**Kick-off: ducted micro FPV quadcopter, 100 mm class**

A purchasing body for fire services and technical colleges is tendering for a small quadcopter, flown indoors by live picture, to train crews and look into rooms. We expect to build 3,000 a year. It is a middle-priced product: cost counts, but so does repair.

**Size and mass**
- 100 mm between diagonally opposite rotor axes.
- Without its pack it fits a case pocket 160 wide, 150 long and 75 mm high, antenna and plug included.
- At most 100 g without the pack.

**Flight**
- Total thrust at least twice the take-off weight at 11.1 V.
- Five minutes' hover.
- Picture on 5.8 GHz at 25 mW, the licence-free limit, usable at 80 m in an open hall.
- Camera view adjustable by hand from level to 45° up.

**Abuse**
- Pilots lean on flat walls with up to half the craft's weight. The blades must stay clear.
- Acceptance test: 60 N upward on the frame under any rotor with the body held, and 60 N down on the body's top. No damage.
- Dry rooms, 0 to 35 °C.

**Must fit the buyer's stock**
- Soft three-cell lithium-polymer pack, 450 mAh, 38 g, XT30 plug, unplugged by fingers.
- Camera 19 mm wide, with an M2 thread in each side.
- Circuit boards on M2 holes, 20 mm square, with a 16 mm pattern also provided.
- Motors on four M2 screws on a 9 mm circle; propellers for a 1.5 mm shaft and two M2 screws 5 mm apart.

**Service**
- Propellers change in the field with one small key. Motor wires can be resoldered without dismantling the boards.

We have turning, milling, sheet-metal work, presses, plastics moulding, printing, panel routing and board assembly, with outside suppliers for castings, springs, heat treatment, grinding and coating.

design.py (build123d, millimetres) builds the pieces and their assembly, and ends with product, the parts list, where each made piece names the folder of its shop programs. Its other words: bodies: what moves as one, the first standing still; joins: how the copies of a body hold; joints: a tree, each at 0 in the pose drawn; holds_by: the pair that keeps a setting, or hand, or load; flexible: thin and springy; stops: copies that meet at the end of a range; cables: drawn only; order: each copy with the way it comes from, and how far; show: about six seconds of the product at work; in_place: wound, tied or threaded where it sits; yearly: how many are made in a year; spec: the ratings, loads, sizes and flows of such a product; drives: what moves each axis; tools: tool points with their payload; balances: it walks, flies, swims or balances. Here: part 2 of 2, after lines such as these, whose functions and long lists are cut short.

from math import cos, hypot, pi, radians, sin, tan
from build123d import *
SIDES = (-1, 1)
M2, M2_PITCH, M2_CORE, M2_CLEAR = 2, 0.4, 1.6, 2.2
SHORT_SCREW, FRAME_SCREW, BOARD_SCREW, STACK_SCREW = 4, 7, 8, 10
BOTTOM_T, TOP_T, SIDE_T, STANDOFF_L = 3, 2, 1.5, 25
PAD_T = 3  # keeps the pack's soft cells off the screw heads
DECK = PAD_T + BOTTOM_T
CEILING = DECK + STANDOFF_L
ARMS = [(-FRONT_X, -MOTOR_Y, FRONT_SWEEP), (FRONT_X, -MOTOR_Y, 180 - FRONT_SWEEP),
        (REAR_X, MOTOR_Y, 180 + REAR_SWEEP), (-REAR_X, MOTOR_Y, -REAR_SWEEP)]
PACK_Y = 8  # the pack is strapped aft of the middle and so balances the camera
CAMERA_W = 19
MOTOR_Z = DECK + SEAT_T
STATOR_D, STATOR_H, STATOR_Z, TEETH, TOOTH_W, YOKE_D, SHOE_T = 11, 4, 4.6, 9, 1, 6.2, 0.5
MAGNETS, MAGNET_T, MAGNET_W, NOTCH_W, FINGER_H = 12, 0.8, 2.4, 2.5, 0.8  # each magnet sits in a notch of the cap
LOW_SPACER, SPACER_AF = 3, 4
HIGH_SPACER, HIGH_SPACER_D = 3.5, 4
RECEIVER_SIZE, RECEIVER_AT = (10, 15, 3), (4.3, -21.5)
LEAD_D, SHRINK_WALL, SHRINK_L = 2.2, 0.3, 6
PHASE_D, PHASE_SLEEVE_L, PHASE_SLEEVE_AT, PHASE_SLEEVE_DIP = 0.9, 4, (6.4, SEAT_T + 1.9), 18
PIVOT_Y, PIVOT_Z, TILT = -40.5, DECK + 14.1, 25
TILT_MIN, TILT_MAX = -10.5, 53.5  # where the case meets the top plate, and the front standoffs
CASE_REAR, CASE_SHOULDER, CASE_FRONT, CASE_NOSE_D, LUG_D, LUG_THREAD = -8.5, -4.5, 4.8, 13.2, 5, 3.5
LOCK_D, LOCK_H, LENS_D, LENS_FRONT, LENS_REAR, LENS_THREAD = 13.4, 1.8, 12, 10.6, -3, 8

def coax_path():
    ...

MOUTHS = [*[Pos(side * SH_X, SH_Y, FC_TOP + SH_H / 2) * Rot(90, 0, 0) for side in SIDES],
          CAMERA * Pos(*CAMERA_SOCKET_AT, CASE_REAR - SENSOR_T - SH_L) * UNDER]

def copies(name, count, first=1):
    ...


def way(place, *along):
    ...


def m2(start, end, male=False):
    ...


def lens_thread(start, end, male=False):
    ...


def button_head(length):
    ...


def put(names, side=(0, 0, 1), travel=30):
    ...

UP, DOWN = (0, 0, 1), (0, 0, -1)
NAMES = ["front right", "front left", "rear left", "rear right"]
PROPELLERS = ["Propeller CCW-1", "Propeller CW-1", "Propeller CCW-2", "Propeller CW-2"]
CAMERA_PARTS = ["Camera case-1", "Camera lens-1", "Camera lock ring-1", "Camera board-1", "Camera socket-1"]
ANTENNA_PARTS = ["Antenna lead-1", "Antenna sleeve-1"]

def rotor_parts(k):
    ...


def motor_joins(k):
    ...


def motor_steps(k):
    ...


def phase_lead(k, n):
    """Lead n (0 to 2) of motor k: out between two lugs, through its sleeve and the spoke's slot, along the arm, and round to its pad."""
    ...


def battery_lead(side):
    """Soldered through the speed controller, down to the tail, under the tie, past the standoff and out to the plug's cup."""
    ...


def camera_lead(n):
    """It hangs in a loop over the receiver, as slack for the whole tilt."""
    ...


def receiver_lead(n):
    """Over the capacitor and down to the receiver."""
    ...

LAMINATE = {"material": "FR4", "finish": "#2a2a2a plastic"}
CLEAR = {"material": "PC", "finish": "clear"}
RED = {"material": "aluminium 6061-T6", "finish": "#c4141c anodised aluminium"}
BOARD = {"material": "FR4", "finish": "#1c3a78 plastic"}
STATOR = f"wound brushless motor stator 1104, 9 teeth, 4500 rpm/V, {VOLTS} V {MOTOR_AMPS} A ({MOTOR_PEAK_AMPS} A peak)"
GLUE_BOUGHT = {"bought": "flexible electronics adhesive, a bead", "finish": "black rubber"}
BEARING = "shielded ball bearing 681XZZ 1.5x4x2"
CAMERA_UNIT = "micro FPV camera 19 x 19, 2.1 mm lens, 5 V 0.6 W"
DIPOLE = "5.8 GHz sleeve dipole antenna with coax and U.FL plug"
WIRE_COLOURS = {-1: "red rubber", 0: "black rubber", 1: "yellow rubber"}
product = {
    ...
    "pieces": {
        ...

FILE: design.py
        "Side plate": {"folder": "side_plate", **LAMINATE},
        "Standoff": {"folder": "standoff", "material": "aluminium 6061-T6", "finish": "#1e1e1e anodised aluminium"},
        "Guard": {"folder": "guard", **CLEAR},
        "Propeller CCW": {"folder": "propeller_ccw", **CLEAR},
        "Propeller CW": {"folder": "propeller_cw", **CLEAR},
        "Motor base": {"folder": "motor_base", **RED},
        "Bell cap": {"folder": "bell_cap", **RED},
        "Rotor ring": {"folder": "rotor_ring", "material": "free-cutting steel 11SMnPb30", "finish": "blackened steel"},
        "Motor shaft": {"folder": "motor_shaft", "material": "stainless steel 420", "finish": "stainless steel"},
        "Stack post": {"folder": "stack_post", **RED},
        "Battery pad": {"folder": "battery_pad", "material": "rubber", "finish": "black rubber"},
        "Speed controller": {"folder": "speed_controller", **BOARD},
        "Flight controller": {"folder": "flight_controller", **BOARD},
        "Video transmitter": {"folder": "video_transmitter", **BOARD},
        "Stator core": {"bought": STATOR, "material": "steel", "finish": "#3f8a55 paint", "grams": 1.2},
        "Stator winding": {"bought": STATOR, "material": "copper", "finish": "copper", "grams": 0.8},
        "Motor lead sleeve": {"bought": "heat-shrink tube 3.2, 4 long", "finish": "black plastic", "flexible": True, "grams": 0.02},
        "Magnet": {"bought": f"arc magnet N48SH, {MAGNET_W} x {STATOR_H} x {MAGNET_T}", "material": "neodymium", "finish": "nickel", "grams": 0.058},
        "Bearing outer ring": {"bought": BEARING, "material": "steel", "finish": "steel", "grams": 0.09},
        "Bearing inner ring": {"bought": BEARING, "material": "steel", "finish": "steel", "grams": 0.04},
        "Shaft washer": {"bought": "brass shim washer 1.55 x 2.3 x 0.3", "material": "brass", "finish": "brass"},
        "Shaft clip": {"bought": "E-clip DIN 6799 size 1.2", "material": "spring steel", "finish": "blackened steel", "flexible": True},
        "Frame screw": button_head(FRAME_SCREW),
        "Motor screw": button_head(FRAME_SCREW),
        "Propeller screw": button_head(FRAME_SCREW),
        "Camera screw": button_head(SHORT_SCREW),
        "Lower stack screw": button_head(STACK_SCREW),
        "Upper stack screw": button_head(BOARD_SCREW),
        "Lower spacer": {"bought": f"nylon hexagon spacer M2 x {LOW_SPACER}, threaded through", "material": "PA6", "finish": "black plastic", "threads": [m2([0, 0, 0], [0, 0, LOW_SPACER])]},
        "Upper spacer": {"bought": f"nylon round spacer {HIGH_SPACER_D} x {M2_CLEAR} x {HIGH_SPACER}, unthreaded", "material": "PA6", "finish": "black plastic"},
        "Battery strap": {"bought": "hook-and-loop battery strap 10 x 130", "material": "fabric", "finish": "black fabric", "grams": 1},
        "Drive socket": {"bought": "pin socket 2 x 4, 1.27 mm, SMD", "finish": "black plastic", "grams": 0.15},
        "Drive header": {"bought": "pin header 2 x 4, 1.27 mm, SMD", "finish": "black plastic", "grams": 0.12},
        "Video socket": {"bought": "low pin socket 2 x 3, 1.27 mm, SMD", "finish": "black plastic", "grams": 0.07},
        "Video header": {"bought": "low pin header 2 x 3, 1.27 mm, SMD", "finish": "black plastic", "grams": 0.05},
        "Signal socket": {"bought": "JST SH socket SM03B-SRSS-TB", "finish": "white plastic", "grams": 0.07},
        "Signal plug": {"bought": "JST SH plug SHR-03V-S", "finish": "white plastic", "grams": 0.04},
        "RF module": {"bought": "shielded 5.8 GHz video transmitter module RTC6705, 25 mW, 3.3 V 0.6 W", "finish": "nickel", "grams": 0.7},
        "Antenna socket": {"bought": "U.FL coaxial socket", "finish": "brass", "grams": 0.02},
        "Antenna lead": {"bought": DIPOLE, "finish": "black plastic", "grams": 0.2},
        "Antenna sleeve": {"bought": DIPOLE, "finish": "#f0281a plastic", "grams": 0.7},
        "Antenna glue": {**GLUE_BOUGHT, "grams": 0.04},
        "Capacitor": {"bought": "low-ESR capacitor 470 uF 25 V, 8 x 11.5", "finish": "black plastic", "grams": 0.9},
        "Capacitor glue": {**GLUE_BOUGHT, "grams": 0.1},
        "Battery plug": {"bought": "XT30 battery plug for a 3S pack, 11.1 V, 15 A (30 A peak)", "finish": "black plastic", "grams": 0.9},
        "Battery lead sleeve": {"bought": "heat-shrink tube 3.2, 6 long", "finish": "black plastic", "flexible": True, "grams": 0.02},
        "Cable tie": {"bought": "cable tie 2.5 x 100, trimmed", "material": "PA6", "finish": "black plastic", "flexible": True},
        "Receiver": {"bought": "2.4 GHz serial radio receiver, sleeved, 5 V 0.15 W", "finish": "black plastic", "grams": 1.2},
        # The camera's two M2 threads are brass inserts
        "Camera case": {"bought": CAMERA_UNIT, "finish": "#ff7a14 plastic", "grams": 1.9,
                        "threads": [lens_thread(CASE_FRONT, CASE_SHOULDER), *[m2([side * CAMERA_W / 2, 0, 0], [side * (CAMERA_W / 2 - LUG_THREAD), 0, 0]) for side in SIDES]]},
        "Camera lens": {"bought": CAMERA_UNIT, "finish": "black plastic", "grams": 1.9, "threads": [lens_thread(CASE_FRONT + LOCK_H, LENS_REAR, True)]},
        "Camera lock ring": {"bought": CAMERA_UNIT, "finish": "black plastic", "grams": 0.3, "threads": [lens_thread(CASE_FRONT + LOCK_H, CASE_FRONT)]},
        "Camera board": {"bought": CAMERA_UNIT, "finish": "black plastic", "grams": 1.4},
        "Camera socket": {"bought": CAMERA_UNIT, "finish": "white plastic", "grams": 0.1},
    },
    "bodies": {"frame": ["Bottom plate-1"], **{f"{name} rotor": rotor_parts(k) for k, name in enumerate(NAMES)},
               "camera": [*CAMERA_PARTS, "Signal plug-3", *copies("Camera screw", 2)]},
    "joins": [
        *[join for k in range(4) for join in motor_joins(k)],
        *[[pad, "Bottom plate-1", "glue"] for pad in copies("Battery pad", 2)],
        ["Receiver-1", "Bottom plate-1", "glue"],  # double-sided tape
        *[[part, "Speed controller-1", "solder"] for part in ("Drive socket-1", "Capacitor-1")],
        *[[part, "Flight controller-1", "solder"] for part in ("Drive header-1", "Video socket-1", *copies("Signal socket", 2))],
        *[[part, "Video transmitter-1", "solder"] for part in ("Video header-1", "RF module-1", "Antenna socket-1")],
        ["Signal plug-1", "Signal socket-1", "press"], ["Signal plug-2", "Signal socket-2", "press"], ["Signal plug-3", "Camera socket-1", "press"],
        ["Antenna lead-1", "Antenna socket-1", "press"],  # a U.FL plug clicks into a groove round its socket
        ["Camera socket-1", "Camera board-1", "solder"],
        *[["Antenna glue-1", part, "glue"] for part in ("Antenna lead-1", "Video transmitter-1")],
        *[["Capacitor glue-1", part, "glue"] for part in ("Capacitor-1", "Bottom plate-1")],
        *[[sleeve, "Battery plug-1", "press"] for sleeve in copies("Battery lead sleeve", 2)],  # shrunk on
        ["Cable tie-1", "Bottom plate-1", "tie"],
    ],
    "joints": [
        *[{"name": name, "type": "hinge", "on": "frame", "moves": f"{name} rotor", "at": [x, y, MOTOR_Z + STATOR_Z], "axis": [0, 0, 1]} for name, (x, y, _) in zip(NAMES, ARMS)],
        # A ball-end key reaches each camera screw under the front guard's band
        {"name": "camera tilt", "type": "hinge", "on": "frame", "moves": "camera", "at": [0, PIVOT_Y, PIVOT_Z], "axis": [-1, 0, 0],
         "range": [TILT_MIN - TILT, TILT_MAX - TILT], "holds_by": ["Camera screw-1", "Side plate-1"]},
    ],
    "stops": [{"joint": "camera tilt", "at": TILT_MIN - TILT, "between": ["Camera case-1", "Top plate-1"]},
              {"joint": "camera tilt", "at": TILT_MAX - TILT, "between": ["Camera case-1", "Standoff-2"]}],
    # 2.12 mN m/A at 2 A and 3.6 A, less 0.25 A idle; 0.53 ohm between leads, 0.83 with the bridge and the pack.
    # Full throttle on three cells: 42,000 rpm, 3.8 mN m, 2 A and 73 g a rotor; on a full pack 47,000 rpm, 4.8 mN m, 2.5 A and 92 g. A hover takes 1 A.
    "drives": [{"joint": name, "by": [f"Stator core-{k + 1}", f"Rotor ring-{k + 1}"], "rated": 0.0038, "peak": 0.007, "speed": 270000, "brake": False} for k, name in enumerate(NAMES)],
    "tools": [{"on": "Bottom plate-1", "at": [0, PACK_Y, PAD_T], "payload_kg": 0.038}],  # the pack, three cells of 450 mAh
    # Rails
    #   VBAT 11.1 V (12.6 full), 15 A peak: pack, XT30, two 18 AWG leads, speed controller; 470 uF across it. On through the drive header.
    #   5 V, 0.6 A: step-down converter on the flight controller; feeds camera, receiver and, through the video header, the transmitter.
    #   3.3 V: one regulator on each board (processors 40 mA, flight processor and gyro 60 mA, RF module 190 mA). USB feeds only the flight controller's.
    # Motors: a gate driver and a bridge of six 12 A transistors each, for 3.6 A peak; three thin-walled 26 AWG leads; position from back-EMF, braking by the bridge.
    #   A rotor that gives no back-EMF for 0.2 s gets no current until the craft is disarmed.
    #   The propellers' wash cools the stators. The pack has no fuse; the flight controller warns of low cells.
    # Sensors: gyro, accelerometer and battery divider on the flight controller; camera by three wires to its left socket.
    # Stop: the receiver (three wires to the right socket) carries the arming switch, and lost radio disarms; the XT30 isolates.
    "cables": [
        *[{"d": PHASE_D, "finish": "black rubber", "through": phase_lead(k, n)} for k in range(4) for n in range(3)],
        *[{"d": LEAD_D, "finish": colour, "through": battery_lead(side)} for side, colour in zip(SIDES, ("red rubber", "black rubber"))],
        *[{"d": 0.6, "finish": colour, "through": lead(n)} for lead in (camera_lead, receiver_lead) for n, colour in WIRE_COLOURS.items()],
        {"d": 0.6, "finish": "black plastic", "through": [  # the receiver's aerial
            ["frame", [8.2, RECEIVER_AT[1] + 3, DECK + RECEIVER_SIZE[2]], [0, 0, 1]], ["frame", [8.6, RECEIVER_AT[1] + 3.5, DECK + 9], [0, 0, 1]],
            ["frame", [8.6, RECEIVER_AT[1] + 1, CEILING - 4], [0, -0.6, 1]], ["frame", [0, RECEIVER_AT[1] - 1.5, CEILING - 0.5], [-1, 0, 0]]]},
    ],
    # The battery leads are soldered to the speed controller on the bench. The motor leads are laid on its ears, which stay open to an iron in the finished craft.
    # The camera screws are left loose until the top plate is on and the tabs have found their slots.
    "order": [
        {"put": ["Bottom plate-1"]},
        {"put": ["Battery strap-1"], "in_place": "threaded"},
        put(copies("Battery pad", 2), DOWN, 5),
        *[step for k in range(4) for step in motor_steps(k)],
        put("Receiver-1"),
        put(copies("Lower stack screw", 4), DOWN, 15), put(copies("Lower spacer", 4)),
        {"group": "speed controller", "steps": [{"put": ["Speed controller-1"]}, put("Drive socket-1"), put("Capacitor-1")]},
        put("@speed controller"), put(copies("Stack post", 4)), {"put": ["Capacitor glue-1"], "in_place": "poured"},
        {"group": "battery lead", "steps": [{"put": ["Battery plug-1"]}, put(copies("Battery lead sleeve", 2), (0, -1, 0), 6)]},
        put("@battery lead"), {"put": ["Cable tie-1"], "in_place": "tied"},
        {"group": "video transmitter", "steps": [{"put": ["Video transmitter-1"]}, put("Video header-1", DOWN), put(["RF module-1", "Antenna socket-1"]),
                                                 put(ANTENNA_PARTS), {"put": ["Antenna glue-1"], "in_place": "poured"}]},
        {"group": "flight controller", "steps": [{"put": ["Flight controller-1"]}, put("Drive header-1", DOWN), put(["Video socket-1", *copies("Signal socket", 2)])]},
        put("@flight controller"), put(copies("Upper spacer", 4)), put("@video transmitter"),
        put(copies("Upper stack screw", 4)), put(copies("Signal plug", 2), (0, -1, 0), 6),
        {"group": "camera", "steps": [{"put": CAMERA_PARTS}, put("Signal plug-3", way(MOUTHS[2], 0, 0, 1), 6),
                                      put("Side plate-1", (-1, 0, 0), 10), put("Side plate-2", (1, 0, 0), 10),
                                      put("Camera screw-1", (-1, 0, 0), 10), put("Camera screw-2", (1, 0, 0), 10)]},
        put("@camera", UP, 40),
        put(copies("Standoff", 3)), put(copies("Frame screw", 3), DOWN, 10),
        {"put": ["Top plate-1"], "path": [[0, 0, TOP_T + 0.5], [round(40 * v, 1) for v in coax_path() % 1]]},
        put(copies("Frame screw", 3, 4), UP, 10),
        put(PROPELLERS), put(copies("Propeller screw", 8), UP, 10),
    ],
    "show": [
        {"move": {"camera tilt": -TILT}, "seconds": 0.6}, {"move": {"camera tilt": 10}, "seconds": 0.8},
        *[{"move": {name: (1, -1)[k % 2] * 360 * turn for k, (name, turn) in enumerate(zip(NAMES, turns))}, "seconds": 1.2, "steady": True}
          for turns in ((1, 1, 1, 1), (4, 4, 4, 4), (6, 6, 8, 8), (10, 8, 12, 10))],
    ],
    "spec": {"grams": 78,
             "volts": 11.1, "mates": [["Bottom plate-1", "holes 20"], ["Bottom plate-1", "holes 16"], ["Motor base-1", "PCD 9"]]},
}
